Hello,

We sell garden machines through dealers and want to add a robotic lawn mower that finds its own way by lidar. Our customers have lawns of up to 1,500 m², often in several pieces, and won't bury a boundary wire any more. The mower should finish such a lawn within a day, recharging by itself. We plan on 20,000 a year.

It has to pass a 600 mm garden gate and travel in a car boot, so keep it within 850 x 560 x 400 mm and 20 kg. It must climb 20 degree slopes and cross paving edges 20 mm high. Owners set the cutting height from their phone, at least from 35 to 75 mm. It must go round toys and animals, and stop gently on whatever it misses.

It runs on 18 V for two hours a charge, at an average draw of 110 W, with the blades at 2,200 rpm. It lives outdoors in the wet, from 0 to 45 °C, and is hosed down: IP56. EN 50636-2-107 applies. Blades must stop within two seconds when someone stops the mower or lifts it.

Our charging dock exists already. It gives 21.5 V and 5 A on two sprung contacts, 188 mm apart and 119 mm above the ground, which reach 60 mm into the nose of the machine.

Parts and assembly together should cost us no more than 600 euros. We are a plastics moulder with a hand assembly line. We have no paint shop, and we buy in all metal cutting, so keep that small.

Please let us have your proposal.

Kind regards

---

**What the brief asks of the machine**

I design for 17 kg, below the 20 kg limit.
- Slope: 17 × 9.81 × sin 20° = 57 N, plus about 17 N of rolling drag.
- Drop off a kerb: the whole weight at 2 g on one wheel, 334 N.
- Collision at 0.3 m/s, the controller's limit: ½ × 17 × 0.3² = 0.77 J.
- Energy: 110 W × 2 h = 220 Wh.

**1. Driven wheels lead, casters trail**

Two 240 mm wheels drive and steer by their difference in speed; two 86 mm casters follow, 383 mm behind. Against a 20 mm edge a caster must be pushed with 1.6 times its load, and a leading one can swivel aside. A driven wheel lifts itself: with 62 N on it and a 66 mm lever it needs 4.1 N m.

Four driven wheels would grip better, but two more gearmotors add 2 kg and their cost. The price aim decides against them. The trade-off is that weight moves off the driven wheels uphill. Battery and gearmotors therefore sit at or ahead of the axle, for an estimated three quarters of the weight on the drive.

**2. One 280 mm cutting disc**

At 0.3 m/s and 10% overlap, 280 mm mows 1,500 m² in 5.5 hours: three charges, without turns and trips. A 200 mm disc needs 7.7 hours and a fourth charge, with another 3 hours at the dock. The disc stands between axle and casters, well inside the skirt.

Five stainless blades swing on shoulder screws, so they yield to a stone. A 100 W motor drives the disc directly; 0.43 N m at 2,200 rpm is 99 W. A free-turning aluminium plate below keeps cut grass from dragging on the disc.

**3. A dry tub inside an open shell**

Sealing the outer shell would mean sealing round the stop button, keypad, camera and port. Instead a PC-ABS tub and lid form a dry room. Their 4 mm silicone cord is squeezed to 3 mm by 14 screws outside it. Shell, fascia, apron, skirt and liners need only shed water. They are ASA, coloured through, because there is no paint shop and they stand in the sun.

**4. Wheel drive: torque and the kerb**

The slope needs (57 + 17) × 0.12 / 2 = 4.4 N m a wheel. A 50 W brushless motor with an 80:1 planetary gearbox gives 7 N m, 14 at peak, and 50 rpm: 0.63 m/s, about twice what the controller allows.

The gearbox shouldn't carry the kerb. A 12 mm stainless axle runs in two 6001 bearings 20 mm apart, the outer one 28 mm from the tyre's middle. That bearing sees 334 × 48 / 20 = 802 N, about a third of its static rating. A steel hub sleeve takes the nut's clamping force past the plastic hub, and a 5 mm cross pin carries the torque into the rim.

The bearing seats are moulded with crush ribs, which saves machining. Both rim halves come from one mould.

**5. Height by a screw, bumps by floating**

Setting from the phone rules out a hand dial. A 25 mm gearmotor turns an 8 x 2 screw through 18 and 36 teeth: 90 rpm, 3 mm/s, 55 mm of travel. The screw's slope is 2 / (π × 7) = 0.09, below dry acetal's friction on steel of about 0.2, so it holds without power.

The head, about 2 kg, only rests on the nut and can rise 15 mm. Two springs relieve it by 5 N. Two close-fitting guides 132 mm apart would bind with moulding scatter, so one ball bushing guides the head and a second rod in a slot only stops it turning. A rubber bellows seals the moving cup to the tub.

**6. Seeing, touching, stopping**

- The lidar's dome stands above the hood, its top at 338 mm. It looks over low things, so a camera sits in the nose at 167 mm.
- The bumper slides 10 mm on two pins. Its springs give 8 N at rest and 10 N after 2 mm, where the controller brakes. Four rubber buffers work from 3 mm. At 0.6 m/s a hit would bring 3.1 J and might reach the hard stops, so the controller holds the mower to 0.3 m/s, on the way to the dock too: a quarter of that energy.
- The stop button has two sensors. Either one, or a broken lead, shuts off all drive signals without the computer; the bridges then short the windings, which brakes disc and wheels.
- Each caster drops 8 mm when the mower is lifted and takes a magnet away from its sensor. A tilt sensor covers a roll-over, but not a lifted nose: it must allow 20°, where the driven wheels already hang 383 × sin 20° = 131 mm up and the casters still stand. Each driven wheel therefore needs a sensor that trips when its load goes; how to fit it and keep the drive sealed has to be worked out.

**7. Heat out of a closed room**

Lidar (6.5 W) and processor (4 W) share one die-cast aluminium seat that closes the lid. Its fins give the heat to air that leaves through thirteen louvres behind the dome. The motors' heat leaves mainly through the tub's walls; how warm the room gets at 45 °C has to be worked out.

**Making it**

At 20,000 a year moulds pay for the plastic pieces, and each process asks something of the shape.
- ASA, PC-ABS: drafted walls of 2.5 to 3 mm. The tub parts in its flange, with slides for the drive sockets and the nose.
- PA6-GF30 for loaded pieces: motor flanges, motor cup, lift bridge, blade disc, caster forks and holders. Only bores that need a true line are reamed.
- PP-GF30 rims; PP guard.
- Rubber tyres and bellows: compression moulded.
- Turned metal: axles, their sleeves, the guide rods and the blade hub. Caster stems, bumper pins and blade screws are headed from wire.
- Blades, anti-clog disc and charging contacts: stamped.
- Bought: motors, 234 Wh battery, lidar, camera, bearings, ball bushing, lead screw, seals, sockets, screws.

**Leads**

The leads of the wheel and lift motors run in clips along the tub's sides. The blade motor's lead hangs in a loop for lift and float. Camera, hood, keypad and charging leads end in sealed plugs outside the dry room, so the shell comes off without opening it.

**Assembly and service**

1. Tub: inserts, vent, charging socket, sensor boards, rods, bellows.
2. Cutter head with nut and screw, then the lift bridge.
3. Wheel drives and casters, main board, harness.
4. Lid with lidar, seat and computing board; close it from below.
5. Shell complete with fascia, button and keypad; plug in three leads, screw from below.
6. Battery and hatch, hub, guard, disc, blades.
7. Skirt, nose with bumper, liners, wheels.

Blades change from below with a hex key. The battery is behind six screws. A wheel comes off with its snap cover and one nut.

**Check against the brief**

- Size: 730 x 508 x 338 mm against 850 x 560 x 400. Met, as is the 600 mm gate.
- Mass: 17 kg against 20. Met.
- Two hours at 110 W: 234 Wh against 220, only 6% over with a new pack. Aged to 80%, its 187 Wh last 1.7 hours: not met. Cells of 3.2 Ah instead of 2.6 would leave 230 Wh; the draw in wet grass and an aged pack are to be tested.
- 1,500 m² in a day: at 0.3 m/s, 5.5 hours' mowing plus two recharges of about 3 hours each (13 Ah / 5 A, and some taper) take 11.5 hours. Turns and trips may take a fourth charge: 8 + 9 = 17 hours. Met at that speed. Whether the bumper lets it drive that fast is to be tested.
- Cutting height: 30 to 85 mm by motor, against 35 to 75. Met; the phone link is to be tested.
- Blades at 2,200 rpm: met at 18 V, the motor's own speed; its winding must also suit the lower voltage of an emptying pack.
- 20° slope: torque met. With the centre of mass some 125 mm up, 75% - 125 × tan 20° / 383 = 63% of the weight stays on the driven wheels, and the tyres need a grip of tan 20° / 0.63 = 0.58, and a little more for the casters' drag. To be tested on wet grass; if they slip, they need deeper studs.
- 20 mm edge: 4.1 N m a wheel to climb it, then 1.6 × 42 × 0.12 / 2 = 4.0 N m to pull the casters over, of 7. Torque met, grip to be tested. At the lowest cut the shaft screw clears the ground by only 23 mm, so the controller must raise the head first.
- Finding its way over several lawns, and going round obstacles: to be tested.
- Gentle stop: to be tested. Over 10 mm the springs take (8 + 18) / 2 × 0.01 = 0.13 J of the 0.77 J, and the buffers must take the rest. A hit on one end presses only two of the four and may still reach the hard stops. The bumper's tips are 22 mm ahead of the tyres, and a hit on one end swings that tip back by 10 × 320 / 210 = 15 mm, so there is little room for more stroke. If springs and buffers don't take the whole hit at 0.3 m/s, the speed must come down further, and mowing will take longer than 5.5 hours. Things 61 to 95 mm high pass under the bumper and meet the fixed apron: not met. The bumper must reach further down.
- IP56, EN 50636-2-107 and the two-second blade stop: to be tested. Lifted by the nose, up to 20°, the mower doesn't stop its blades: not met.
- 0 to 45 °C: to be tested, above all the lidar seat in full sun. Charging stops above 45 °C in the pack, so in air that hot it can't recharge after mowing: not met without cells that may charge warmer.
- Dock: contacts 188 mm apart, 119 mm up, 54 mm behind the bumper's front, within the dock's reach of 60. Met for these places; the bumper's top edge lies only 4 mm below the contacts' middle, so the way in is to be tested with the dock's own fingers.
- 600 euros: not costed; to be done before release. Two driven wheels, moulded bearing seats, shared moulds and unpainted ASA serve it.

The model that follows doesn't have the wheels' lift sensors, the deeper bumper or the larger cells that may charge warmer yet. I won't release it until they are in and the speed is proven against the bumper.

design.py (build123d, millimetres) builds the pieces and their assembly, and ends with product, the parts list, where each made piece names the folder of its shop programs. Its other words: bodies: what moves as one, the first standing still; joins: how the copies of a body hold; joints: a tree, each at 0 in the pose drawn; loose: taken away before the rest moves; lifted: off the floor for this move; stops: copies that meet at the end of a range; couples: gears, screws, belts and cables; rolls: how it runs on the floor; springs: their two ends; cables: drawn only; order: each copy with the way it comes from, and how far; show: about six seconds of the product at work; along: threaded on before the wire is fixed; bends: pressed aside as the other moves; yearly: how many are made in a year; spec: the ratings, loads, sizes and flows of such a product; drives: what moves each axis; unit: two parts of one bought reducer or screw. Part 1 of 4:

FILE: design.py
"""Lidar robotic lawn mower. Origin on the ground under the drive axle; x to its left, y to the rear, z up."""
import math
from functools import cache

from build123d import *


WALL, THIN, RIB, LEAD_IN = 3, 2.5, 1.8, 0.4
SEAM, GRIP, BUSH_GRIP = 0.6, 0.08, 0.06  # gap between panels, interference of a seat in a moulding, and of a bush in a reamed one
SEAT_PLAY, CRUSH, CRUSH_RIB, CRUSH_RIBS = 0.2, 0.3, 2, 12  # a moulded bearing seat is this much over size, and its ribs this much under
SIDES = (1, -1)

# Thread-forming screws: pilot, clearance hole, boss
BIG_PILOT, BIG_CLEAR, BIG_BOSS = 3.3, 4.8, 8.5
MID_PILOT, MID_CLEAR, MID_BOSS = 2.8, 4.1, 7
SMALL_PILOT, SMALL_CLEAR, SMALL_BOSS = 2.3, 3.4, 6
M3_CLEAR, M4_CLEAR, INSERT_D, INSERT_L, BUSH_L = 3.4, 4.5, 5, 8, 7
SCREW_SEAL, SCREW_SEAL_SEAT = (4.5, 1), (6.8, 0.75)  # the O-ring under an M4 collar screw, and its counterbore

# Shell flank, nose to tail: lower and upper crease at each station, how deep it is hollowed between them (below 0: rounded out), and how far its shoulder stands out
FLANK = [
    ((0, -191, 189), (0, -169, 227), 0, 0),
    ((55, -190.5, 189), (53, -168, 227), 0, 0),
    ((106, -188, 189), (102, -165, 226), 0, 0),
    ((124, -180, 191), (120, -157, 228), 0, 0),
    ((160, -143, 210), (152, -130, 241), 0, 0),
    ((191, -107, 229), (180, -99, 254), -0.5, 0),
    ((216, -71, 245), (202, -66, 264), -1, 0),
    ((236, -35, 257), (217, -32, 270), -1.5, 0),
    ((248, -1, 264), (226, 0, 273), -2, 0),
    ((252.5, 30, 264), (229, 32, 274), -2, 0),
    ((252.5, 61, 251), (228, 63, 273), -1.5, 0),
    ((250.5, 93, 222), (224, 95, 267), 0.5, 0),
    ((247.5, 123, 181), (218, 124, 261), 4.5, 0),
    ((244, 149, 142), (212, 152, 255), 8, 0),
    ((241, 182, 128), (205, 182, 249), 9, 0),
    ((236, 245, 129), (193, 241, 242), 9.5, 1),
    ((231, 320, 137), (179, 311, 239), 12, 9),
    ((219, 394, 148), (162, 373, 243), 12, 20),
    ((190, 451, 154), (137, 414, 248), 10.5, 23),
    ((137, 498, 156), (97, 443, 252), 9.5, 22),
    ((70, 518, 156), (51, 457, 254), 9, 21),
    ((0, 522, 156), (0, 461, 255), 9, 21),
]
NOSE_CHAMFER = (2, 3)  # the stations between which each corner of the nose is a flat facet
SHOULDER_AT, SHOULDER_ROUND, FLANK_LOOPS = 0.62, 0.08, 15  # shares of the way from crease to crease
# Roof: y, crown height, then (x, z) of the hood's ridge, the scoop's trough and the fender, and the share of the scoop's depth that its wall falls at once
ROOF = [
    (-200, 205, (114, 203), (152, 206), (215, 218), 0.3),
    (-165, 228, (109, 225), (149, 226.5), (211, 240), 0.35),
    (-130, 247, (104, 243), (147, 240.5), (208, 254), 0.45),
    (-95, 264.5, (98, 261), (147, 250), (206, 262), 0.52),
    (-60, 280, (92, 276), (152, 258), (207, 266), 0.55),
    (-22, 291, (88, 287), (160, 266), (219, 271), 0.5),
    (20, 296, (88, 293), (168, 272), (228, 274), 0.42),
    (70, 297, (90, 294), (170, 274), (227, 272), 0.33),
    (125, 292, (93, 288), (165, 270), (218, 261), 0.27),
    (180, 283, (98, 278), (155, 261), (205, 249), 0.25),
    (240, 272, (102, 266), (150, 254), (193, 242), 0.25),
    (310, 262, (106, 256), (145, 248), (179, 239), 0.25),
    (375, 258, (108, 253), (138, 248), (165, 242), 0.25),
    (440, 256, (108, 252), (138, 248), (165, 243), 0.25),
    (530, 253, (108, 249), (138, 245), (165, 240), 0.25),
]
# Lower edges in side view (y, z): of the nose band, of the fascia, and of the flank from the arch to the tail
BROW = [(-215, 185.5), (-196, 186), (-184, 187.5), (-172, 192), (-141, 208), (-106, 226), (-71, 241), (-30, 255), (0, 261.5), (18, 263)]
CHIN_LAND = [(-215, 131), (-159, 132)]
CHIN = [(-158, 132.6), (-147, 145), (-128, 170), (-101, 201), (-72, 227), (-36, 244), (0, 248), (24, 249.5)]
HEM = [(24, 249.3), (50, 239.5), (78, 223), (102, 199), (119, 170), (134, 137), (151, 116), (177, 108), (240, 108), (320, 115), (395, 125), (455, 132), (550, 136)]
WING_END = [(y - SEAM / 2, z) for y, z in (BROW[-1], HEM[0])]
# Fascia: top edge, knuckle and bottom edge at each station
FASCIA = [
    ((0, -191, 187), (0, -176, 145), (0, -164, 131)),
    ((55, -190.5, 187), (55, -175, 145), (55, -163, 131)),
    ((106, -188, 187), (104, -173, 146), (103, -162, 132)),
    ((124, -180, 189), (121, -166, 151), (119, -157, 137)),
    ((160, -143, 207), (157, -135, 179), (154, -130, 168)),
    ((191, -107, 226), (187, -103, 207), (184, -101, 199)),
    ((216, -71, 242), (214, -70, 232), (212, -69, 227)),
    ((236, -35, 254), (235, -34, 247), (234, -34, 243)),
    ((248, -1, 262), (248, -1, 254), (248, -1, 249)),
    ((252.5, 30, 264), (252.5, 30, 255), (252.5, 30, 250)),
    ((252.5, 61, 264), (252.5, 61, 255), (252.5, 61, 250)),
]
GILLS, GILL_FROM, GILL_PITCH, GILL_W, GILL_DEPTH, GILL_Z = 5, 1, 3.5, 1.6, 0.7, (251.5, 259)  # grooves in the fascia's ends, over the wheels
# Apron in plan at four heights: chin, belly, charging slot, cheek top
APRON = [
    (54, [(0, -144), (55, -143), (100, -141), (130, -135), (155, -123), (171, -102), (176, -75), (178, -45)]),
    (84, [(0, -160), (55, -159), (102, -157), (135, -151), (162, -136), (176, -112), (180, -80), (182, -45)]),
    (118, [(0, -162), (55, -161), (102, -160), (137, -154), (164, -138), (177, -113), (180.5, -80), (182.5, -45)]),
    (245, [(0, -140), (52, -139), (95, -136), (125, -126), (153, -112), (173, -95), (180, -70), (182, -45)]),
]
APRON_FLOOR, APRON_END, APRON_SLANT = 60.5, -64, 0.6
# Skirt in plan at the seam, and (height, distance further in) of its foot, knuckle and top
SKIRT = [(0, 60), (150, 60), (232, 75), (245, 110), (243, 150), (240, 185), (236, 245), (231, 320), (219, 394), (190, 451), (137, 498), (70, 518), (0, 522)]
SKIRT_Z = 50
SKIRT_LEVELS = [(SKIRT_Z, 19), (70, 4.5), (130, 0.5), (200, -4)]
SKIRT_SLOT_FROM, SKIRT_SLOT_PITCH, SKIRT_SLOTS, SKIRT_SLOT_W = 177, 24, 20, 6

# Hood fittings: place (y, z) and slope of each, then its width, length and corner
BADGE_AT, BADGE = (-180, 208, 60), (44, 34, 13)
PORT_Y, PORT, PORT_BED = -153, (58, 18, 5), (233, 29)  # the cover in plan; height and slope of its rebate
PORT_WELL, PORT_FLOOR, PORT_PLUG, PORT_GRIP = (53, 13, 2.5), 222, (5, 1.6), 0.15  # the cover's plug is this deep and thick
PORT_SOCKET, PORT_SEAT, PORT_SCREW_X = (13, 7, 3), 211, 13  # a sealed USB-C socket
RAIN_AT, RAIN = (-93, 265.4, 25.5), (32, 22, 10)
FITTING_SINK, RAIN_PIN_X = 0.9, 5
LENS_Z, LENS_D, CAMERA_Y, CAMERA_SCREW_X = 167, 18, -172, 21
TABS = [(s * x, y, z) for s in SIDES for x, y, z in [(62, -162, 174), (150, -124, 192)]]  # the fascia's screws
STOP_Y, STOP_W, STOP_L, STOP_R, STOP_TOP, STOP_TRAVEL = 346, 90, 40, 18, 265, 6
STOP_CROWN = (13, 8)  # its top rounds off over this width and height
STOP_FLOOR, STOP_POST_X, STOP_MAGNET_Z, STOP_STEM_D, STOP_GUIDE, STOP_REST_X = 243, 28, 225, 9.6, (226, 255), 42
KEYPAD_Y, KEYPAD_Z, KEYPAD, KEYPAD_WINDOW = 402, 254, (110, 36, 6), (30, 18, 3, 26)  # the window passes its plug

# Lidar and its pedestal: outline of the top and of the foot, each corner with its radius
LIDAR_Y, LIDAR_Z, LIDAR_TOP, LIDAR_BASE, DOME_D = 18, 275, 338, 65, 49
LIDAR_HOLES, LIDAR_CORNER = (48, 36), 7
PEDESTAL_TOP = [(32, -34, 3), (38, -24, 5), (39, 20, 100), (35, 63, 5), (29, 71, 5)]
PEDESTAL_FOOT = [(14, -54, 5), (48, -24, 7), (49, 20, 100), (45, 71, 8), (35, 83, 8)]
PEDESTAL_Z, PEDESTAL_TILT, PEDESTAL_CREST = 309.5, 2.2, 311.4  # its top rises to the rear, and levels off behind the dome
# The foot blends into the hood: how far each loop of the blend lies out, and its height at the foot's corners
PEDESTAL_BLEND = [(9, (276, 285.5, 294, 295, 295)), (3.5, (281.5, 290, 296.5, 297.5, 297.5)), (0, (286.5, 294, 300, 301, 301))]
LOUVRES, LOUVRE_PITCH, LOUVRE_W, LOUVRE_FROM = 13, 4.4, 2.2, (62, 302)  # in the pedestal's back

# Bumper: front in plan, underside and top, (height, distance further in) of its chamfer, and its rear edge
BUMPER = [(0, -207), (60, -206), (115, -204), (170, -200), (212, -195), (237, -187), (248.5, -173), (252, -154), (253.5, -132), (254.5, -112)]
BUMPER_Z, BUMPER_CHAMFER = (94.6, 115), [(103, -5), (118, 10)]
BUMPER_BACK = [(0, -173.2), (78, -173), (105, -171.5), (124, -169.5), (140, -165), (168, -147), (186, -142), (270, -142)]
BUMPER_STEPS, STEP_DEPTH = [*[(x, x + 25) for x in (12.5, 62.5, 112.5, 162.5)], (204, 222)], 2.6  # facets that lie lower in the chamfer
# Each end rises into a fin: its front view, and the crest and rear edge of its side view (y, z)
FIN_FACE, FIN_CREST = [(262, 96, 0), (262, 127, 0), (240, 127, 8), (237.5, 114.5, 7), (226, 104, 0), (226, 96, 0)], [(-200, 104, 0), (-184, 114, 30), (-166, 124, 14), (-135, 124.5, 0)]
FIN_BACK = [(-141.5, 94, 0), (-151.5, 123.5, 9), (-175, 128, 0)]
FIN_PANEL = [(-174, 98.5, 0), (-146.5, 98.5, 0), (-154, 120, 0), (-166, 120, 0), (-174, 116, 0)]
RIBBING_X, RIBBING_Y, RIBBING_PITCH, RIBBING_W, RIBBING_DEPTH = (113, 231), (-171, -149), 9, 4.4, 0.7  # V-grooves at 45 degrees, on the ends and their fins
BUMPER_TRAVEL, PIN_X, PIN_Z, PIN_D = 10, 70, 104, 8
PIN_FROM, PIN_GRIP, PIN_L, GUIDE_FRONT, GUIDE_BACK = -200, 12, 65, -162.5, -145
BUMPER_STOPS = [(-140, -154), (0, GUIDE_FRONT), (140, -154)]  # lands on the apron
BUFFER, BUFFER_STEM, BUFFER_GAP, BUFFER_LANDS = (12, 20), (6, 7), 3, [(s * x, y) for s in SIDES for x, y in [(34, -162), (104, -160)]]
SLOT_W, SLOT_H, SLOT_Z, SLOT_Y = 244, 16, 119, -150
CONTACT_X, CONTACT, CONTACT_SCREWS, NOSE_SCREW_X = 94, (44, 9, 1), 30, 30
LIVE_SCREW_X, SPACER_D, TERMINAL_T, TERMINAL_L = CONTACT_X - CONTACT_SCREWS / 2, 5, 0.8, 13

# Drive wheels, along their own axis from the tyre's middle
AXLE_Z, WHEEL_X = 120, 218
TYRE_R, TREAD_R, TYRE_HALF, BEAD_R = 120, 112, 26, 100
TREAD_CROWN, TYRE_SHOULDER = 3.5, 2.5  # how far the tread falls to its edges, and their radius
STUDS, STUD_ROWS, STUD_BASE, STUD_TIP = 28, (-16.5, 0, 16.5), 11, 5
RIM_R, COVER_R, COVER_Z, COVER_FACE, SPOKES, PENTAGON_R = 105.5, 96, 22, 31, 5, 25
HUB_HALF, RIM_SCREW_R, SNAP_Z, DRIVE_PIN_Z, DRIVE_PIN_D, DRIVE_PIN_L = 12, 55, 11, -9, 5, 40
AXLE_D, COUPLING_D, SHOULDER_6001, GEAR_SHAFT_D, SLEEVE_D, SLEEVE_L, SLEEVE_RECESS = 12, 22, 16.5, 12, 16, 12, (13.6, 1.4)
HUB_COLLAR, HUB_SLEEVE_L, WHEEL_WASHER = (24, 3), SLEEVE_L + 2 * HUB_HALF, (10.5, 30, 2.5)
KEY_W, KEY_L, KEYWAY_L, KEYWAY_FLOOR = 4, 10, 13.5, 5.3  # for a DIN 6885 key 4 x 4 x 10
GEARBOX_X, SOCKET_X, BEARING_X = 148, 168, 166  # distances from the centre line
SPIGOT_D, FLANGE_W, FLANGE_HOLES, GEARBOX_PCD, GEAR_RATIO = 60, 84, 66, 47, 80
GEARBOX_FLANGE_D, GEARBOX_NOTCH, REGISTER_L = 56, (25, 3), 6
O_RING_GROOVE, FLANGE_NOSE, SEAT_6001 = 3.2, BEARING_X + 36, 28 + SEAT_PLAY
ARCH_R, LINER_X, LINER_SCREWS = 128, 179, [(-52, 146), (100, 152)]

# Tub and lid
TUB = [(110, -126, 30), (150, -86, 30), (150, 400, 45)]
TUB_DRAFT, KEEL_Z, DECK_Z, RIM_Z, STEP_Y, FLANGE_OUT, GROOVE_W, SEAL_D = 1.5, 66, 132, 175, 46, 20, 5.4, 4
FLOOR_Z, GATE_WELL = DECK_Z + WALL, (0, 7, 62)
LID_SCREWS = [(s * x, y) for s in SIDES for x, y in [(60, -140), (164, -70), (164, 70), (164, 160), (164, 255), (164, 345), (62, 414)]]
SKIRT_SCREWS = [(s * x, y) for s in SIDES for x, y in [(186, 200), (184, 300), (38, 436)]]
APRON_SCREWS = [(s * 130, -72) for s in SIDES]
LID_Z, HUMP_Z, HUMP = 218, 270, (-94, 94, -54, 246, 25)
SHELL_SCREWS = [(s * x, y, z) for s in SIDES for x, y, z in [(95, -140, 217), (165, 125, 251), (165, 322, 222)]]  # all outside the seal
SHELL_PILOTS = (17.5, 15.5, 16.5) * 2  # each ends a wall's thickness under the shell's face
TOWER_D, GUSSET_X = 10, 6.5
BAY_Y, BATTERY, PAD, BAY_TOP, GASKET, SQUEEZE = -60.5, (176, 62, 76), (120, 50, 5, 6), 147, 2, 0.7
HATCH_LAND, SEAT_LAND = 8, 6  # the screws clamp these, and not the gaskets
HATCH, HATCH_SCREWS = (216, 107, 12), [(x, BAY_Y + s * 45.5) for s in SIDES for x in (-86, 0, 86)]
HATCH_Z = KEEL_Z - GASKET + SQUEEZE
BATTERY_LEAD, VENT_AT = (72, BAY_Y), (-122, 270)
# Sealed push-in panel sockets with an M16 x 1.5 shank: three in the lid (x, y, turn of the plug), and the charger's in the tub's left side (y, z)
LID_SOCKETS, CHARGE_SOCKET = {"camera": (30, -85, 0), "hood": (-30, -85, 180), "keypad": (62, 374, 0)}, (-50, 98)
PANEL_HOLE, PANEL_NUT, SOCKET_L, SOCKET_BACK, SOCKET_SEAL, PLUG_OUTLET = 16.3, (16, 20, 3), 13, WALL + 11, (16, 1.5), (20, 0, 22)
CLIP_Y, CLIP_Z, CLIP_WINDOW = (110, 210), 158, 18
SEAT, SEAT_OPENING, SEAT_SCREWS, SEAT_POSTS = (91, 86, 8), (67, 66, 4), (78, 52), (58, 55)
SEAT_Z = HUMP_Z + GASKET - SQUEEZE
SINK, FINS, FIN_PITCH, FIN_H = (-86, 86, -60, 90, 10), 18, 6.5, 10  # the seat's finned plate, about the lidar's axis
FLAT_SEAL, FLAT_SEAL_SET = 1, 0.8  # the lidar's gasket, free and squeezed
BOARD_T, MAIN_BOARD, MAIN_AT = 1.6, (190, 90), (0, 294, 147)
MAIN_HOLES = [(s * x, k * 40) for s in SIDES for x in (90, 24) for k in SIDES]
MAIN_POSTS = [(MAIN_AT[0] + x, MAIN_AT[1] + y) for x, y in MAIN_HOLES]
COMPUTER, COMPUTER_AT, CHIP = (130, 88), (0, 5, 252), (17, 17, 1.6)
COMPUTER_NOTCH = (10, 13)  # in its rear edge, for the lidar's lead
MAIN_PLUGS = {"battery": (82, -29), "charger": (85, 30.5), "left wheel": (48, -37), "blade": (0, -37), "right wheel": (-48, -37), "lift": (-88, -14), "link": (-88, 16),
              "left bumper": (72, 39), "left caster": (60, 39), "lift home": (48, 39), "stop": (-35, 39), "keypad": (0, 39), "right caster": (-60, 39), "right bumper": (-72, 39)}
COMPUTER_PLUGS = {"link": (-59, 22), "lidar": (17, 39), "camera": (0, -38), "rain": (-22, -38), "light": (22, -38), "left antenna": (48, 30), "right antenna": (-40, -18)}
HALL_BOARD, HALL_SENSOR, HALL_SCREW, HALL_PEG, HALL_PLUG, HALL_STANDOFF, HALL_PILOT_L = (30, 16), (-12, 0), (-1, 0), (-7.5, 5.3), (10, 0), 2.2, 8.7
BUMPER_SENSOR, BUMPER_SENSOR_H = (HALL_SENSOR[0], -6.3), 4  # it stands upright at the board's edge

# Cutter, with heights from the blades' underside
DISC_Y, CUT_Z, CUT_LOW, CUT_HIGH, FLOAT = 176, 70, 30, 85, 15
CUT_R, BLADES, PIVOT_R, BLADE, SHOULDER_D, SHOULDER_H = 140, 5, 113, (35, 18, 0.8), 6, 1.5
DISC_R, DISC_CROWN, DISC_SCREW_R, GUARD_R, SKID_R, SKID_T, SKID_Z, SKID_SCREW_R = 124, 14, 17, 147, 100, 1.5, -3, 21
HUB_FOOT, HUB_TOP, HUB_SET_Z, BLADE_SHAFT_D = 4, 31, 27, 8
CUP_R, CUP_Z, CUP_TOP, MOTOR_Z, MOTOR_PCD, GUARD_SCREW_R = 43, 33, 142, 41, 38, 37.5
COLLAR_R, COLLAR_H, FOLDS, FOLD_IN, FOLD_OUT = 50.5, 10, 4, 47, 65
COLLAR_LAND_R, COLLAR_LANDS = 46, 24  # the cup leans on these when the guard runs against a root or an edging
ROD_D, ROD_TOP, ROD_SOCKET, GUIDES, POSTS = 8, 254, 6, [(s * 66, -48) for s in SIDES], [(s * 44, -108) for s in SIDES]
STEADY, MASTER = GUIDES  # the head rolls on the right one; the left one stands in a slot, and only keeps it from turning
BALL_BUSH, GUIDE_FROM, SHAFT_L, STEADY_SLOT = (15, 45), 112, 130, (11, 8.3, 4)  # a linear ball bushing LM8LUU
GUIDE_TO, GUIDE_BORE, MOTOR_PILOT = GUIDE_FROM + BALL_BUSH[1], BALL_BUSH[0] - 0.04, (20, 1.5)
GUIDE_GROOVE, GUIDE_GROOVE_SPAN, GUIDE_RING_T, GUIDE_SEAT_L = (14.3, 1.1), 35, 1, 32.5  # the LM8LUU's grooves, for a ring DIN 471 15 x 1 at each end of its seat
GUIDE_GROOVES, GUIDE_SEAT = ([(GUIDE_FROM + GUIDE_TO - s * span) / 2 for s in SIDES] for span in (GUIDE_GROOVE_SPAN - GUIDE_GROOVE[1], GUIDE_SEAT_L))
SCREW_Y, LEAD, NUT_POST_X, NUT_H = -78, 2, 17, 23
MAGNET_SEAT, MAGNET_H = 6 - GRIP, 3
HOME_AT, TIE_AT, TIE_HALF, GUARD_LIP_Z, GUARD_LIP_Y = (37, -71), (56, -8), 3.7, -5, 118
BRIDGE_Z, GEAR_Z, GEAR_W, PINION_TEETH, GEAR_TEETH, MODULE = 246, 252.5, 6, 18, 36, 1
PINION_Y = SCREW_Y - MODULE * (PINION_TEETH + GEAR_TEETH) / 2
NUT_Z = CUP_TOP - WALL - NUT_H
RODS = [(x, DISC_Y + y) for x, y in (STEADY, *POSTS, MASTER)]

# Casters
CASTER_X, CASTER_Y, TRAIL, CASTER_R, CASTER_HALF, CASTER_HUB_R, SHROUD_R = 100, 365, 18, 43, 23, 25, 29
CROWN_Z, FORK_TOP, STEM_TOP, CASTER_DROP, POCKET_D, POCKET_TOP = 88, 103, 148, 8, 26, 149
STEM_D, STEM_BUSH_BORE, HOLDER_SCREWS = 9.9, 10.06, [(33, 2), (-33, 2), (0, -28)]  # the bushes close by 0.05 when pressed in; the screws stand clear of fork and wheel
FORK_HALF, FORK_LEG, STEM_BUSH_D, SEAT_608, HUB_PEG_R = CASTER_HALF + 2, 3.5, 12, 22 + SEAT_PLAY, 11.3

# The Hall switches close above 20.5 mT and open under 10.5 mT: within 7.5 and beyond 10 of a magnet 6 x 3. Their gaps run from 5.5 to 13.5 (casters) and from 5.5 up (lift nut).
# Stop button and bumper move a magnet 6 x 6 toward linear Hall sensors. The button's gives 11 mT at rest and 19 mT after 2.6 of its travel;
# the bumper's gives 5 mT at rest and 7 mT after 2, where the controller brakes.
# Hall boards: place of the sensor, turn about z, and the height that the boss stands on; the last hangs from the lid
HALL_PLACES = [
    *[(s * PIN_X, -112.5, PIN_Z - BUMPER_SENSOR_H - BOARD_T, 0, KEEL_Z + WALL) for s in SIDES],
    *[(s * CASTER_X, CASTER_Y, POCKET_TOP + WALL + HALL_STANDOFF, 90 + 90 * s, POCKET_TOP + WALL) for s in SIDES],
    (HOME_AT[0], DISC_Y + HOME_AT[1], CUT_LOW + NUT_Z - 4.8, 0, FLOOR_Z),
    (0, STOP_Y, LID_Z - WALL - HALL_STANDOFF, 0, LID_Z - WALL),
]


def tan(degrees):
    return math.tan(math.radians(degrees))


def polar(r, count, start=0):
    return [(r * math.cos(math.radians(a := start + 360 * k / count)), r * math.sin(math.radians(a))) for k in range(count)]


def grid(w, l, x=0, y=0):
    return [(x + a * w / 2, y + b * l / 2) for a in SIDES for b in SIDES]


def rect(x0, x1, y0, y1, r):
    return [(x1, y0, r), (x1, y1, r), (x0, y1, r), (x0, y0, r)]


def centred(w, l, r, x=0, y=0):
    return rect(x - w / 2, x + w / 2, y - l / 2, y + l / 2, r)


def both(half):
    """The corners of a symmetric outline, from those of its left half."""
    return [*half, *[(-x, *rest) for x, *rest in half[::-1] if x]]


def outline(corners, z=0, inset=0):
    """A loop through corners (x, y, radius), anticlockwise, moved inward by inset; z is one height, or one for each corner."""
    flat = [Vector(x, y) for x, y, _ in corners]
    points, radii = [], []
    for k, p in enumerate(flat):
        a, b = (p - flat[k - 1]).normalized(), (flat[(k + 1) % len(flat)] - p).normalized()
        points.append(p + Vector(-a.Y - b.Y, a.X + b.X) * (inset / (1 + a.dot(b))) + Vector(0, 0, z[k] if isinstance(z, list) else z))
        radii.append(corners[k][2] and max(corners[k][2] - inset * math.copysign(1, a.cross(b).Z), 0.2))
    if not any(radii):
        return Wire.make_polygon(points)
    bends = []
    for k, (p, r) in enumerate(zip(points, radii)):
        a, b = (p - points[k - 1]).normalized(), (points[(k + 1) % len(points)] - p).normalized()
        reach = r * tan(a.get_angle(b) / 2)
        bends.append((p - a * reach, [Edge.make_tangent_arc(p - a * reach, a, p + b * reach)] if r else [], p + b * reach))
    return Wire([e for (_, arc, end), (start, _, _) in zip(bends, bends[1:] + bends[:1]) for e in (*arc, Edge.make_line(end, start))])


def slab(corners, z0, z1, inset=0):
    return Solid.extrude(Face(outline(corners, z0, inset)), (0, 0, z1 - z0))


def tapered(corners, z0, z1, draft=1, inset=0):
    """A drafted block: the outline holds at z0 and shrinks toward z1."""
    return Solid.make_loft([outline(corners, z0, inset), outline(corners, z1, inset + abs(z1 - z0) * tan(draft))], ruled=True)


def rib(a, b, z0, z1, t=RIB):
    """A drafted rib from a to b in plan, t thick at its root z0."""
    way = Vector(*b) - Vector(*a)
    return Pos(*a) * Rot(0, 0, math.degrees(math.atan2(way.Y, way.X))) * tapered(rect(0, way.length, -t / 2, t / 2, 0), z0, z1, 0.6)


def turned(*profile):
    """A solid of revolution about z, from points (r, z)."""
    return Solid.revolve(Face(Wire.make_polygon([(r, 0, z) for r, z in profile])), 360, Axis.Z)


def boss(d, z0, z1, at=(0, 0), draft=0.75):
    """A drafted round boss that stands on z0 and is d across at its tip z1."""
    return Pos(*at) * turned((0, z0), (d / 2 + abs(z1 - z0) * tan(draft), z0), (d / 2, z1), (0, z1))


def rod(d, z0, z1, at=(0, 0)):
    return Solid.make_cylinder(d / 2, abs(z1 - z0), Plane((*at, min(z0, z1))))


def cored(d, mouth, end, at=(0, 0)):
    """A moulded hole with the draft of its pin; it is d across half way down."""
    flare = abs(end - mouth) * tan(0.55) / 2
    return Pos(*at) * turned((0, mouth), (d / 2 + flare, mouth), (d / 2 - flare, end), (0, end))


def insert_hole(z, at):
    """The seat of a threaded insert that goes in from below, with room for the screw's tip."""
    r = INSERT_D / 2
    return Pos(*at, z) * turned((0, -1), (r, -1), (r, INSERT_L), (r - 0.25, INSERT_L), (r - 0.3, INSERT_L + 1.5), (0, INSERT_L + 1.5))


def magnet_pocket(z, top):
    """The seat of a magnet 6 x 6 in the lower end of a stem, and the core behind it."""
    return turned((0, z - 1), (3.05, z - 1), (3.05, z + 6), (2.6, z + 6), (2.2, top), (0, top))


def seal_seat(z, way, at):
    """The counterbore for a screw's O-ring, in a face that looks up (way = 1) or down; the screw's collar clamps the face round it."""
    return rod(SCREW_SEAL_SEAT[0], z + way, z - way * SCREW_SEAL_SEAT[1], at)


def gusset(x, root, z0, z1, reach):
    """A three-cornered rib across the x axis, drafted both ways: it stands on z0, from a wall at y = root to y = reach."""
    return Solid.make_loft([Wire.make_polygon([(x + s * 1.2, root, z0), (x + s * 0.85, reach, z0), (x + s * 0.75, root, z1)]) for s in SIDES], ruled=True)


def reamed(d, z0, z1, at=(0, 0)):
    """The bore for pressed-in bushes, with a lead-in at each end."""
    return Pos(*at) * turned((0, z0), (d / 2 + LEAD_IN, z0), (d / 2, z0 + LEAD_IN), (d / 2, z1 - LEAD_IN), (d / 2 + LEAD_IN, z1), (0, z1))


def crush_ribs(d, mouth, shoulder):
    """They grip a bearing of diameter d whatever the moulding's scatter, and lead it in."""
    r, start = CRUSH_RIB / 2, math.copysign(0.6, shoulder - mouth)
    return [Pos(*at) * turned((0, mouth + start), (r - 0.4, mouth + start), (r, mouth + 3 * start), (r, shoulder), (0, shoulder)) for at in polar((d - CRUSH) / 2 + r, CRUSH_RIBS, 15)]


def tube(bore, d, z0, z1):
    return turned((bore / 2, z0), (d / 2, z0), (d / 2, z1), (bore / 2, z1))


def block(x0, x1, y0, y1, z0, z1):
    return Solid.make_box(x1 - x0, y1 - y0, z1 - z0, Plane((x0, y0, z0)))


def cut(*solids):
    add(list(solids), mode=Mode.SUBTRACT, clean=False)


def join(*solids):
    add(list(solids), clean=False)


def keep(solid):
    add(solid, mode=Mode.INTERSECT, clean=False)


def ring(half, run, facet=None):
    """A level or wavy loop round the mower from the points of its left half; one that ends off the centre line is shut by a line. facet: two points with a flat between them."""
    left = [Vector(p) for p in half]
    right = [Vector(-p.X, p.Y, p.Z) for p in left]
    front = lambda k: Edge.make_spline(right[k:0:-1] + left[:k + 1], parameters=[-s for s in run[k:0:-1]] + run[:k + 1])
    if left[-1].X and not facet:
        return Wire([front(len(half) - 1), Edge.make_line(left[-1], right[-1])])
    if not facet:
        return Wire([Edge.make_spline(left, [(1, 0, 0), (-1, 0, 0)], parameters=run, scale=False),
                     Edge.make_spline(right[::-1], [(-1, 0, 0), (1, 0, 0)], parameters=[run[-1] - s for s in run[::-1]], scale=False)])
    a, b = facet
    back = [2 * run[-1] - s for s in run[b:][::-1]]
    if left[-1].X:
        rest = [Edge.make_spline(left[b:], parameters=run[b:]), Edge.make_line(left[-1], right[-1]), Edge.make_spline(right[b:][::-1], parameters=back)]
    else:
        rest = [Edge.make_spline(left[b:] + right[b:-1][::-1], parameters=run[b:] + back[1:])]
    return Wire([front(a), Edge.make_line(left[a], left[b]), *rest, Edge.make_line(right[b], right[a])])


def stations(half):
    return [sum(math.dist(a[:2], b[:2]) for a, b in zip(half[:k], half[1:])) + 0.0 for k in range(len(half))]


def inward(half, by, down=0):
    """The points of a half loop, moved inward in plan and down."""
    flat, out = [Vector(*p[:2]) for p in half], []
    legs = [(b - a).normalized() for a, b in zip(flat, flat[1:])]
    for k, (x, y, z) in enumerate(half):
        way = legs[max(k - 1, 0)] + legs[min(k, len(legs) - 1)]
        way = way.normalized() if x else Vector(math.copysign(1, way.X), 0)
        out.append((x - way.Y * by, y + way.X * by, z - down))
    return out


def onward(near, far, by):
    """The loop that lies a distance beyond far, on the straight lines from near."""
    return [tuple(Vector(b) + (Vector(b) - Vector(a)).normalized() * by) for a, b in zip(near, far)]


def level(half, z):
    return [(p[0], p[1], z) for p in half]


def hull(loops, facet=None):
    """A solid through half loops, with straight flanks between them; the first and the last are level."""
    return Solid.make_loft([ring(half, stations(loops[1]), facet) for half in loops], ruled=True)


def skinned(foot, loops, top):
    """A solid that flows through loops, and runs straight on to a flat foot and a flat top."""
    bands = [Shell.make_loft(band, ruled=len(band) == 2) for band in ([foot, loops[0]], loops, [loops[-1], top])]
    return Solid(Shell([Face(foot), *[face for band in bands for face in band.faces()], Face(top)])).fix()


def below(*curves, lift=0, reach=320):
    """All that lies under a side-view profile of one or more curves."""
    with BuildPart() as room:
        with BuildSketch(Plane.YZ):
            with BuildLine():
                parts = [[(y, z + lift) for y, z in curve] for curve in curves]
                for part in parts:
                    if len(part) > 1:
                        (Spline if len(part) > 2 else Line)(*part)
                for a, b in zip(parts, parts[1:]):
                    Line(a[-1], b[0])
                first, last = parts[0][0], parts[-1][-1]
                Polyline(last, (last[0], -40), (first[0], -40), first)
            make_face()
        extrude(amount=reach, both=True)
    return room.part


def facing(origin, way, across=None):
    """A place whose z axis points along way."""
    return Plane(origin, x_dir=across or ((0, 1, 0) if way[0] else (1, 0, 0)), z_dir=way).location


UP, DOWN, AHEAD, ASTERN = (0, 0, 1), (0, 0, -1), (0, -1, 0), (0, 1, 0)
FRONT = Plane.XZ.location  # sketches seen from the front: x, height, and the distance ahead of the axle


def side(s, x=0):
    """The frame of the left (1) or right (-1) drive axis, with z outward and y up."""
    return facing((s * x, 0, AXLE_Z), (s, 0, 0), (0, s, 0))


def on_hood(y, z, slope):
    return Pos(0, y, z) * Rot(slope, 0, 0) * Pos(0, 0, -FITTING_SINK)


def hall_place(x, y, z, turn, root):
    return Pos(x, y, z) * Rot(180 * (root > z), 0, turn) * Pos(-HALL_SENSOR[0], 0)


def hall_mount(place):
    """The boss and peg that carry a Hall board, and the boss's pilot hole."""
    at, depth = hall_place(*place), abs(place[2] - place[4])
    tips = [0, -HALL_PILOT_L - 2] if depth < HALL_PILOT_L else [0]  # a low boss goes on beyond the wall, so that its hole stays blind
    solids = [*[boss(SMALL_BOSS, -depth - 1, tip, HALL_SCREW) for tip in tips], boss(3.4, -depth - 1, 0, HALL_PEG, 0.6), boss(1.9, -1, 2.5, HALL_PEG)]
    return [at * solid for solid in solids], at * cored(SMALL_PILOT, 1, -HALL_PILOT_L, HALL_SCREW)


@cache
def roof(drop=0):
    """All that lies under the hood, its two scoops and the rear deck."""
    sections, far = [], 290
    for y, crown, ridge, trough, fender, fall in ROOF:
        at = lambda x, z: Vector(x, y, z - drop * (1.12 if y < -50 else 1.05))
        wall = (ridge[0] + (trough[0] - ridge[0]) / 4, ridge[1] + (trough[1] - ridge[1]) * fall)
        edge = (far, fender[1] + (fender[1] - trough[1]) / (fender[0] - trough[0]) * (far - fender[0]))
        line = (ridge, wall, trough, fender, edge)
        scoops = [Edge.make_spline([at(s * x, z) for x, z in line], parameters=[0, 15, 60, 115, 190]) for s in SIDES]
        corners = [at(*edge), Vector(far, y, 20), Vector(-far, y, 20), at(-far, edge[1])]
        hood = Edge.make_spline([at(-ridge[0], ridge[1]), at(0, crown), at(*ridge)])
        sections.append(Wire([hood, scoops[0], *(Edge.make_line(a, b) for a, b in zip(corners, corners[1:])), scoops[1]]))
    return Solid.make_loft(sections)


def flank_loop(share):
    """The half loop that lies a share of the way up the flank; the last lies a little above the upper crease."""
    creases, points = [row[0] for row in FLANK], []
    vee = lambda t: math.hypot(t - SHOULDER_AT, SHOULDER_ROUND)
    knuckle = lambda t: vee(0) * (1 - t) + vee(1) * t - vee(t)
    for (low, high, hollow, shoulder), within in zip(FLANK, inward(creases, 1)):
        chord, out = Vector(high) - Vector(low), Vector(low) - Vector(within)
        t, square = share * (1 + 10 / chord.length), (out * chord.Z - Vector(0, 0, chord.dot(out))).normalized()
        bulge = shoulder * knuckle(t) / knuckle(SHOULDER_AT) - hollow * math.sin(math.pi * t)
        points.append(tuple(Vector(low) + chord * t + square * bulge))
    return points


@cache
def flanks(inset=0):
    """All that lies within nose band, fenders and flanks."""
    halves = [inward(flank_loop(k / (FLANK_LOOPS - 1)), inset * 0.93, inset * 0.45) for k in range(FLANK_LOOPS)]
    run = stations(flank_loop(0))
    foot, *loops, top = (ring(half, run, NOSE_CHAMFER) for half in (level(inward(halves[0], -2.2), 90 - inset), *halves, level(halves[-1], 330)))
    return skinned(foot, loops, top)


def pedestal_form(inset=0):
    foot = both(PEDESTAL_FOOT)
    blend = [outline(foot, [z - inset for z in heights + heights[::-1]], inset * 0.55 - out) for out, heights in PEDESTAL_BLEND]
    crown = Pos(0, 0, PEDESTAL_Z - inset) * Rot(PEDESTAL_TILT, 0, 0) * outline(both(PEDESTAL_TOP), 0, inset * 0.55)
    return skinned(outline(foot, 265 - inset, inset * 0.55 - PEDESTAL_BLEND[0][0]), blend, crown).cut(block(-60, 60, 0, 100, PEDESTAL_CREST - inset, 330))


@cache
def shell_form(inset=0):
    """The shell as a solid, with the lidar's pedestal, the wells of port and stop button and the keypad's bed; inset gives the same, that far inside."""
    with BuildPart() as form:
        join(flanks(inset))
        keep(roof(inset))
        join(pedestal_form(inset))
        cut(tapered(centred(STOP_W, STOP_L, STOP_R, y=STOP_Y), STOP_FLOOR - inset, 275, -1, -0.6 - inset),
            tapered(centred(*KEYPAD, y=KEYPAD_Y), KEYPAD_Z - inset, 270, -10, -0.5 - inset),
            tapered(centred(*PORT_WELL, y=PORT_Y), PORT_FLOOR - inset, 250, -1.5, -inset))
    return form.part


def fitting_beds():
    """Shallow flat beds for badge and rain sensor; their edges slope so that the mould lets go."""
    return [on_hood(*at) * tapered(centred(*size), 0, 1.6, -at[2] - 4, -0.3) for at, size in ((BADGE_AT, BADGE), (RAIN_AT, RAIN))]


def over_port_bed(lift=0):
    return Pos(0, PORT_Y, PORT_BED[0] + lift) * Rot(PORT_BED[1], 0, 0) * block(-90, 90, -90, 90, 0, 90)


def louvres():
    """The air that has passed the lidar seat's fins leaves here"""
    y, z = LOUVRE_FROM
    return [tapered(rect(x - LOUVRE_W / 2, x + LOUVRE_W / 2, y, y + 25, 0), z, PEDESTAL_Z + 6, -3.5) for x in [(k - (LOUVRES - 1) / 2) * LOUVRE_PITCH for k in range(LOUVRES)]]


def make_top_shell():
    with BuildPart() as shell:
        join(shell_form())
        cut(shell_form(WALL))
        cut(below(BROW, HEM))
        with BuildPart(mode=Mode.PRIVATE) as inside:  # bosses, tabs and ribs
            join(*[boss(BIG_BOSS, z + 30, z, (x, y)) for x, y, z in SHELL_SCREWS])
            for x, y, z in TABS:
                join(tapered(centred(22, 2.2, 0, x, y + 1.1), z - 7, z + 66, -0.55))
                join(*[rib((x + s * 9, y + 2), (x + s * 9, -192), z + 66, z + 17, 2.4) for s in SIDES])
            keep(shell_form(WALL / 2))
        join(inside.part, *[boss(STOP_STEM_D + 4, STOP_FLOOR - 1, z, (0, STOP_Y)) for z in STOP_GUIDE],
             *[boss(SMALL_BOSS, PORT_FLOOR - 1, PORT_SEAT, (s * PORT_SCREW_X, PORT_Y)) for s in SIDES])
        cut(*[cored(BIG_PILOT, z - 1, z + deep, (x, y)) for (x, y, z), deep in zip(SHELL_SCREWS, SHELL_PILOTS)],
            *[FRONT * slab(rect(x - BIG_CLEAR / 2, x + BIG_CLEAR / 2, z - 12, z + BIG_CLEAR / 2, 2.3), -y - 5, -y + 1) for x, y, z in TABS])
        cut(*fitting_beds(), tapered(centred(*PORT, y=PORT_Y), PORT_FLOOR, 250, -1, -0.1) & over_port_bed(), *louvres())
        cut(boss(DOME_D + 1.5, PEDESTAL_Z + 6, PEDESTAL_Z - 6, (0, LIDAR_Y), 1), slab(centred(*PORT_SOCKET, y=PORT_Y), PORT_FLOOR - 5, PORT_FLOOR + 1, -0.3),
            *[cored(SMALL_PILOT, PORT_SEAT - 1, PORT_FLOOR - THIN, (s * PORT_SCREW_X, PORT_Y)) for s in SIDES],
            slab(centred(14, 11, 3, y=BADGE_AT[0] + 2), 190, 230), slab(centred(20, 11, 4, y=RAIN_AT[0] + 1), 250, 280),
            *[rod(MID_BOSS + 0.9, STOP_FLOOR - 5, STOP_FLOOR + 1, (s * STOP_POST_X, STOP_Y)) for s in SIDES], boss(STOP_STEM_D + 0.4, STOP_TOP, STOP_MAGNET_Z - STOP_TRAVEL, (0, STOP_Y)),
            slab(centred(*KEYPAD_WINDOW, KEYPAD_Y), KEYPAD_Z - 5, KEYPAD_Z + 1))
    return shell.part


@cache
def fascia_form(inset=0):
    top, knuckle, bottom = (inward([row[k] for row in FASCIA], inset * 1.05) for k in range(3))
    low, high = onward(knuckle, bottom, 14), onward(knuckle, top, 9)
    return hull([level(low, 100 - inset), low, knuckle, high, level(high, 290 + inset)], NOSE_CHAMFER)


def lens_hood():
    return FRONT * Pos(0, LENS_Z) * turned((0, 165), (LENS_D / 2, 165), (LENS_D / 2, 178.5), (LENS_D / 2 + 7, 192), (0, 192))


def under_brow():
    """What the shell leaves to the fascia, whose wings end on a slant."""
    return below(BROW[:-1] + WING_END[:1], WING_END[1:], lift=-SEAM)


def gills():
    z, grooves = sum(GILL_Z) / 2, []
    for y in [GILL_FROM + k * GILL_PITCH for k in range(GILLS)]:
        face = fascia_form().find_intersection_points(Axis((300, y, z), (-1, 0, 0)))[0][0].X
        grooves += [side(s) * tapered(centred(GILL_W, GILL_Z[1] - GILL_Z[0], 0, s * y, z - AXLE_Z), face - GILL_DEPTH, face + 2, -5) for s in SIDES]
    return grooves


def make_fascia():
    with BuildPart() as fascia:
        join(fascia_form())
        cut(fascia_form(WALL))
        with BuildPart(mode=Mode.PRIVATE) as inside:  # camera seat and screw bosses
            join(FRONT * boss(LENS_D + 6, 192, -CAMERA_Y, (0, LENS_Z), 14),
                 *[FRONT * boss(SMALL_BOSS, 192, -CAMERA_Y, (s * CAMERA_SCREW_X, LENS_Z)) for s in SIDES],
                 *[FRONT * boss(BIG_BOSS, 192, 0.07 - y, (x, z)) for x, y, z in TABS])
            keep(fascia_form(WALL / 2))
        join(inside.part)
        keep(under_brow())
        cut(below(CHIN_LAND, CHIN))
        cut(*gills())
        cut(lens_hood(), *[FRONT * cored(SMALL_PILOT, 171, -CAMERA_Y + 8.2, (s * CAMERA_SCREW_X, LENS_Z)) for s in SIDES],
            *[FRONT * cored(BIG_PILOT, -y - 2, 19 - y, (x, z)) for x, y, z in TABS])
    return fascia.part


def apron_floor(y, lift=0):
    return APRON_FLOOR + lift - (y + 146) * tan(APRON_SLANT)


def apron_opening(grow=0):
    """The cut-out of the apron's floor round the battery hatch, and all behind its rear edge."""
    return [slab(both([(114, -118, 12), (121, 0, 12)]), 40, 67, -grow), block(-260, 260, APRON_END - grow, 60, 20, 300)]


@cache
def apron_form(inset=0):
    with BuildPart() as form:
        join(hull([inward(level(half, z), inset) for z, half in APRON]))
        cut(Plane.YZ * slab([(-200, 0, 0), (0, 0, 0), (0, apron_floor(0, inset), 0), (-200, apron_floor(-200, inset), 0)], -250, 250))
        cut(FRONT * tapered(centred(SLOT_W, SLOT_H, 4, y=SLOT_Z), -SLOT_Y - inset, 170, -1, -inset * 0.7))
    return form.part


def pin_bores():
    """They widen sideways toward the rear, so that a hit on one end swings the bumper about the other pin."""
    d = PIN_D + 0.3
    return [FRONT * Solid.make_loft([outline(centred(w, d, PIN_D / 2, s * PIN_X, PIN_Z), z) for w, z in ((d, 170), (d, -GUIDE_FRONT - WALL), (d + 2, -GUIDE_BACK - 1))], ruled=True) for s in SIDES]


def make_apron():
    with BuildPart() as apron:
        join(apron_form())
        cut(apron_form(WALL))
        keep(below(CHIN_LAND, CHIN, lift=-SEAM))
        cut(*apron_opening())
        for s in SIDES:  # guides of the bumper with their gussets, and the lands for its buffers and stops
            join(*[FRONT * tapered(centred(PIN_D + 7, PIN_D + 5.4, 6.5, s * PIN_X, PIN_Z), 159, -y, 0.75) for y in (GUIDE_BACK, GUIDE_FRONT)],
                 FRONT * rib((s * PIN_X, 58), (s * PIN_X, PIN_Z - 5), 165, 0.3 - GUIDE_BACK, 2.4) & apron_form(WALL / 2))
        join(*[(FRONT * boss(d, -y - 6, -y, (x, PIN_Z), 3)).cut(apron_form(WALL / 2)) for d, lands in ((9, BUMPER_STOPS), (BUFFER[0], BUFFER_LANDS)) for x, y in lands])
        cut(*pin_bores(), *[FRONT * cored(4, 140, -y - WALL, (x, PIN_Z)) for x, y in BUMPER_STOPS if x], *[FRONT * rod(BIG_CLEAR, 145, 152, (s * NOSE_SCREW_X, SLOT_Z)) for s in SIDES],
            *[FRONT * rod(contact_hole(x), 145, 152, (x, SLOT_Z)) for x in contact_screws()],
            *[slab(rect(x - BIG_CLEAR / 2, x + BIG_CLEAR / 2, y - BIG_CLEAR / 2, APRON_END + 5, 2.3), 50, 66) for x, y in APRON_SCREWS])
    return apron.part


def contact_screws():
    return [s * CONTACT_X + k * CONTACT_SCREWS / 2 for s in SIDES for k in SIDES]


def contact_hole(x):
    """The two screws that carry the current stand in brass spacers, so that they clamp metal only."""
    return SPACER_D + 0.2 if abs(x) == LIVE_SCREW_X else M3_CLEAR


def make_charging_panel():
    """A tray in the slot over the bumper; z points ahead."""
    edge = centred(SLOT_W, SLOT_H, 4)
    with BuildPart() as panel:
        join(tapered(edge, 0, 8, 1.5, 0.5))
        cut(tapered(edge, THIN, 9, -1.5, 2.5))
        join(boss(6, THIN - 1, 6, draft=5))
        cut(boss(2.6, -1, 4, draft=5), *[rod(BIG_CLEAR, -1, 4, (s * NOSE_SCREW_X, 0)) for s in SIDES], *[rod(contact_hole(x), -1, 4, (x, 0)) for x in contact_screws()])
    return panel.part


def make_charging_contact():
    with BuildPart() as contact:
        with BuildSketch():
            RectangleRounded(CONTACT[0], CONTACT[1], 2)
            with GridLocations(CONTACT_SCREWS, 0, 2, 1):
                Circle(M3_CLEAR / 2, mode=Mode.SUBTRACT)
        extrude(amount=CONTACT[2])
    return contact.part


@cache
def bumper_face(inset=0):
    """All that lies behind the bumper's upright front."""
    return hull([inward(level(BUMPER, z), inset) for z in (85, 135)])


def under_chamfer(drop=0):
    (low, out), (high, back) = BUMPER_CHAMFER
    plan = BUMPER[:6] + [(262, -176), (290, -160)]
    return hull([inward(level(plan, z - drop), by) for z, by in ((80, out), (low, out), (high, back))]).fuse(block(-280, 280, -168, -100, 80, high - drop))


@cache
def bumper_form(inset=0):
    with BuildPart() as form:
        join(under_chamfer(1.41 * inset))
        keep(FRONT * tapered(rect(-270, 270, *BUMPER_Z, 0), 105, 215, 0.7, inset))
        steps = [FRONT * tapered(centred(b - a, 30, 0, s * (a + b) / 2, 115), 185, 215, -3, -inset) for a, b in BUMPER_STEPS for s in SIDES]
        cut(Compound(steps).cut(under_chamfer(1.41 * inset + STEP_DEPTH)))
        fin = FRONT * tapered(FIN_FACE, 105, 215, 0.7, inset) & Plane.YZ * slab([(-200, 90, 0), (-100, 90, 0), (-100, 125, 0), *FIN_CREST[::-1]], 200, 270, inset)
        join(fin, fin.mirror(Plane.YZ))
        keep(bumper_face(inset))
    return form.part


def behind_bumper(grow=0):
    slant = Plane.YZ * slab([(-100, 60, 0), (-100, 160, 0), (-175, 160, 0), *FIN_BACK[::-1], (FIN_BACK[0][0], 60, 0)], -280, 280, -grow)
    return slab([(x, y - grow, 0) for x, y in both(BUMPER_BACK + [(270, -40)])], 60, 160).fuse(slant)


def ribbing():
    def groove(start, way, lean):
        at, out = bumper_face().find_intersection_points(Axis(start, way))[0]
        vee = slab([(0, -RIBBING_DEPTH, 0), (RIBBING_W * 0.7, RIBBING_DEPTH * 0.4, 0), (-RIBBING_W * 0.7, RIBBING_DEPTH * 0.4, 0)], -17, 17)
        return Plane(at, x_dir=out.cross(Vector(UP)), z_dir=UP).location * Rot(0, lean, 0) * vee

    front = [groove((s * x, -230, PIN_Z - 2), ASTERN, -45) for s in SIDES for x in range(*RIBBING_X, RIBBING_PITCH)]
    fins = [groove((270, y, PIN_Z + 5), (-1, 0, 0), 45) & Plane.YZ * tapered(FIN_PANEL, 240, 256, -1) for y in range(*RIBBING_Y, RIBBING_PITCH)]
    return front + fins + [fin.mirror(Plane.YZ) for fin in fins]


BUFFER_SEATS = [(x, y - BUFFER_GAP - BUFFER[1]) for x, y in BUFFER_LANDS]


def make_bumper():
    with BuildPart() as bumper:
        join(bumper_form())
        cut(bumper_form(THIN))
        with BuildPart(mode=Mode.PRIVATE) as ribs:
            join(*[FRONT * rib((s * 195, 85), (s * 195, 135), 210, 125, 3) for s in SIDES],
                 *[FRONT * rib((s * PIN_X, 85), (s * PIN_X, 135), 210, -PIN_FROM - PIN_GRIP + 2, 5) for s in SIDES], *[FRONT * rib((x, 85), (x, 135), 210, 1 - y, 3) for x, y in BUFFER_SEATS])
            join(*[FRONT * boss(PIN_D + 4.4, 210, -PIN_FROM - PIN_GRIP, (s * PIN_X, PIN_Z)) for s in SIDES], *[FRONT * boss(BUFFER_STEM[0] + 4.4, 210, -y, (x, PIN_Z)) for x, y in BUFFER_SEATS])
            keep(bumper_form(THIN / 2))
        join(ribs.part)
        cut(behind_bumper())
        join(*[FRONT * rib((x, 90), (x, 118), 210, BUMPER_TRAVEL - y, 3) & bumper_form(THIN / 2) for x, y in BUMPER_STOPS])
        cut(*ribbing())
        cut(*[FRONT * rod(PIN_D - GRIP, 180, -PIN_FROM, (s * PIN_X, PIN_Z)) for s in SIDES], *[FRONT * cored(4.6, -PIN_FROM - 1, 3 - PIN_FROM, (s * PIN_X, PIN_Z - 1.2)) for s in SIDES],
            *[FRONT * cored(BUFFER_STEM[0] - 0.4, -y - 1, 17.5 - y, (x, PIN_Z)) for x, y in BUFFER_SEATS])
    return bumper.part


def tower(d, z0, z1, at, inset, draft=2):
    """The room in a hollow screw tower, d across at its top z1; inset gives the tower's outside."""
    return boss(d + 2 * inset, z0, z1 + inset, at, draft)

@cache
def skirt_form(inset=0):
    with BuildPart() as form:
        join(hull([inward(level(SKIRT, z + inset * {SKIRT_Z: 1, 70: 0.3}.get(z, 0)), by + inset * (0.5 if z == SKIRT_Z else 1)) for z, by in SKIRT_LEVELS]))
        cut(*[tower(12, SKIRT_Z - 5, RIM_Z - 3 * WALL, at, inset) for at in SKIRT_SCREWS])
    return form.part


def skirt_arch(grow=0):
    """What the wheel arch takes off the skirt's front."""
    r = ARCH_R + 1 + grow
    return Plane.YZ * (rod(2 * r, -300, 300, (0, AXLE_Z)) & block(-200, 200, 0, AXLE_Z, -300, 300)).fuse(slab([(-60, AXLE_Z, 0), (r, AXLE_Z, 0), (r + 3, 260, 0), (-60, 260, 0)], -300, 300), block(-60, 90, 0, 130, -300, 300))


def skirt_slots():
    edge = ring(level(SKIRT, 0), stations(SKIRT)).edges().sort_by(Axis.X)[-1]
    way = 1 if (edge @ 0).Y < (edge @ 1).Y else -1
    first = edge.param_at_point(edge.closest_points(Vertex(SKIRT[5][0], SKIRT_SLOT_FROM, 0))[0])
    slots = []
    for k in range(SKIRT_SLOTS):
        t = first + way * k * SKIRT_SLOT_PITCH / edge.length
        p, along = edge @ t, (edge % t) * way
        for s in SIDES:
            out = math.degrees(math.atan2(-along.X, s * along.Y))
            slots.append(Pos(s * p.X, p.Y) * Rot(0, 0, out) * tapered(rect(-14, 4, -SKIRT_SLOT_W / 2 - 0.4, SKIRT_SLOT_W / 2 + 0.4, 0), 45, 72.5, 1.5))
    return slots


def make_skirt():
    with BuildPart() as skirt:
        join(skirt_form())
        cut(skirt_form(WALL))
        cut(skirt_top())
        cut(skirt_arch())
        # Opening of the floor for cutter and casters, with notches under the shell's screws
        cut(slab(rect(-165, 165, 40, 418, 30), 40, 60).fuse(*[rod(142, 40, 60, (s * CASTER_X, CASTER_Y)) for s in SIDES], *[rod(TOWER_D + 4, 40, 60, (x, y)) for x, y, _ in SHELL_SCREWS if y > 0]),
            *[rod(BIG_CLEAR, 160, 175, at) for at in SKIRT_SCREWS])
        cut(*skirt_slots())
    return skirt.part


def skirt_top(grow=0):
    """All above the seam, but for the screw towers."""
    return block(-300, 300, HEM[0][0] + 1, 545, 90, 260).cut(below(HEM, lift=-SEAM - grow)).cut(*[rod(27, 80, 172, at) for at in SKIRT_SCREWS])


def liner_form(inset=0):
    """The wheel well as a solid, for the left side; inset gives the room in it."""
    with BuildPart() as form:
        join(side(1) * turned((0, LINER_X + inset), (ARCH_R - 1 - inset, LINER_X + inset), (ARCH_R - inset, 270), (0, 270)))
        join(*[Plane.YZ * turned((0, SOCKET_X + inset), (8 - inset, SOCKET_X + inset), (9 - inset, LINER_X + inset + 1), (0, LINER_X + inset + 1)).moved(Pos(*at)) for at in LINER_SCREWS])
    return form.part


def liner_edge(grow=0):
    """What is trimmed off the liner's band, so that it follows fascia, shell and skirt."""
    plan = [(183, -135), (183, -101), (206, -68), (231, -28), (244, 5), (247, 40), (245, 100), (242, 135), (320, 135), (320, -135)]
    foot = [(222, 40), (320, 40), (320, 120), (246, 120), (239, 71), (226, 51)]
    return [slab([(x - grow, y, 0) for x, y in plan[::-1]], 20, 280), FRONT * slab([(x - grow, z, 0) for x, z in foot], -150, -20)]


def liner_front(grow=0):
    """What is cut away where the apron forms the well."""
    return block(150, 183.5 + grow, -150, APRON_END + SEAM + grow, 20, 280).fuse(block(150, 320, -150, APRON_END + SEAM + grow, 20, 190))


def make_left_liner():
    with BuildPart() as liner:
        join(liner_form())
        cut(liner_form(THIN))
        cut(*liner_edge())
        cut(liner_front(), block(150, 320, -150, 150, -20, SKIRT_Z + 2))
        cut(side(1) * rod(46, 170, 190), *[Plane.YZ * rod(BIG_CLEAR, 160, 175, at) for at in LINER_SCREWS])
    return liner.part


def make_right_liner():
    with BuildPart() as liner:
        join(make_left_liner())
        mirror(about=Plane.YZ, mode=Mode.REPLACE)
    return liner.part


def plaque(size, height):
    """A fitting's plate, upright in its bed and bevelled above it."""
    edge = centred(*size)
    return Solid.make_loft([outline(edge), outline(edge, 1.2, 0.02), outline(edge, height, (height - 1.2) * 0.8)], ruled=True)


def make_badge():
    with BuildPart() as badge:
        join(plaque(BADGE, 2.2), boss(8, 1, -4))
        cut(rod(5.1, -5, 0))  # seat of the status light
    return badge.part


def make_port_cover():
    """A rubber bung that lies flush with the hood; its hollow plug seals the well."""
    well, (deep, thick) = centred(*PORT_WELL, y=PORT_Y), PORT_PLUG
    with BuildPart() as cover:
        join(tapered(centred(*PORT, y=PORT_Y), 250, PORT_FLOOR, -1, 0.5) & over_port_bed())
        keep(roof())
        with BuildPart(mode=Mode.PRIVATE) as plug:
            join(tapered(well, PORT_FLOOR, 250, -1.5, -PORT_GRIP) & over_port_bed(-deep))
            cut(tapered(well, PORT_FLOOR - 1, 250, 1.5, thick - 0.3), over_port_bed(0.5))
        join(plug.part)
        cut(tapered(centred(12, 3, 1, y=PORT_Y + PORT[1] / 2), PORT_FLOOR, 250, -1))  # a notch for a fingernail
    return cover.part


def make_rain_sensor():
    with BuildPart() as sensor:
        join(plaque(RAIN, 2.6), *[boss(6, 1, -3, (s * RAIN_PIN_X, 0)) for s in SIDES])
        cut(tapered(centred(*RAIN), 1.4, 3, -35, 4.5), *[rod(3.1, -4, 4, (s * RAIN_PIN_X, 0)) for s in SIDES])
    return sensor.part


def stop_form(inset=0):
    edge, (wide, high) = centred(STOP_W, STOP_L, STOP_R), (STOP_CROWN[0] - 1.8 * inset, STOP_CROWN[1] - inset)
    crown = [outline(edge, STOP_TOP - STOP_CROWN[1] + high * math.sin(a), inset + 0.2 + wide * (1 - math.cos(a))) for a in map(math.radians, (0, 25, 50, 70, 90))]
    bands = Shell.make_loft([foot := outline(edge, STOP_FLOOR + STOP_TRAVEL - inset, inset), crown[0]], ruled=True), Shell.make_loft(crown)
    return Solid(Shell([Face(foot), *[face for band in bands for face in band.faces()], Face(crown[-1])])).fix()


def make_stop_button():
    with BuildPart() as button:
        join(stop_form())
        cut(stop_form(THIN))
        # Guide posts and the magnet's stem
        join(*[boss(MID_BOSS, STOP_TOP - 1, STOP_FLOOR - WALL, (s * STOP_POST_X, 0), 0.55) for s in SIDES], boss(STOP_STEM_D, STOP_TOP - 1, STOP_MAGNET_Z))
        cut(*[cored(MID_PILOT - 0.1, STOP_FLOOR - 4, STOP_TOP - THIN, (s * STOP_POST_X, 0)) for s in SIDES],
            magnet_pocket(STOP_MAGNET_Z, STOP_TOP - THIN))
    return button.part


# The chassis and all that it holds

def tub_step(inset=0):
    """The room under the rear floor, where cutter and casters work."""
    top = DECK_Z + inset
    return boss(2 * (GUARD_R + 4.5 + inset), 50, top, (0, DISC_Y), TUB_DRAFT).fuse(tapered(rect(-200, 200, STEP_Y - inset, 460, 0), top, 50, -TUB_DRAFT))


@cache
def tub_form(inset=0):
    with BuildPart() as form:
        join(tapered(both(TUB), RIM_Z + inset, KEEL_Z + inset, TUB_DRAFT, inset - inset * tan(TUB_DRAFT)))
        cut(tub_step(inset))
        join(boss(16 - 2 * inset, KEEL_Z + 5, GATE_WELL[2] + inset, GATE_WELL[:2], 10))
        cut(tapered(centred(BATTERY[0] + 4, BATTERY[1] + 3, 4, y=BAY_Y), BAY_TOP + inset, 50, -1, -inset),
            *[tower(POCKET_D, DECK_Z - 2, POCKET_TOP, (s * CASTER_X, CASTER_Y), inset, 1) for s in SIDES])
    return form.part
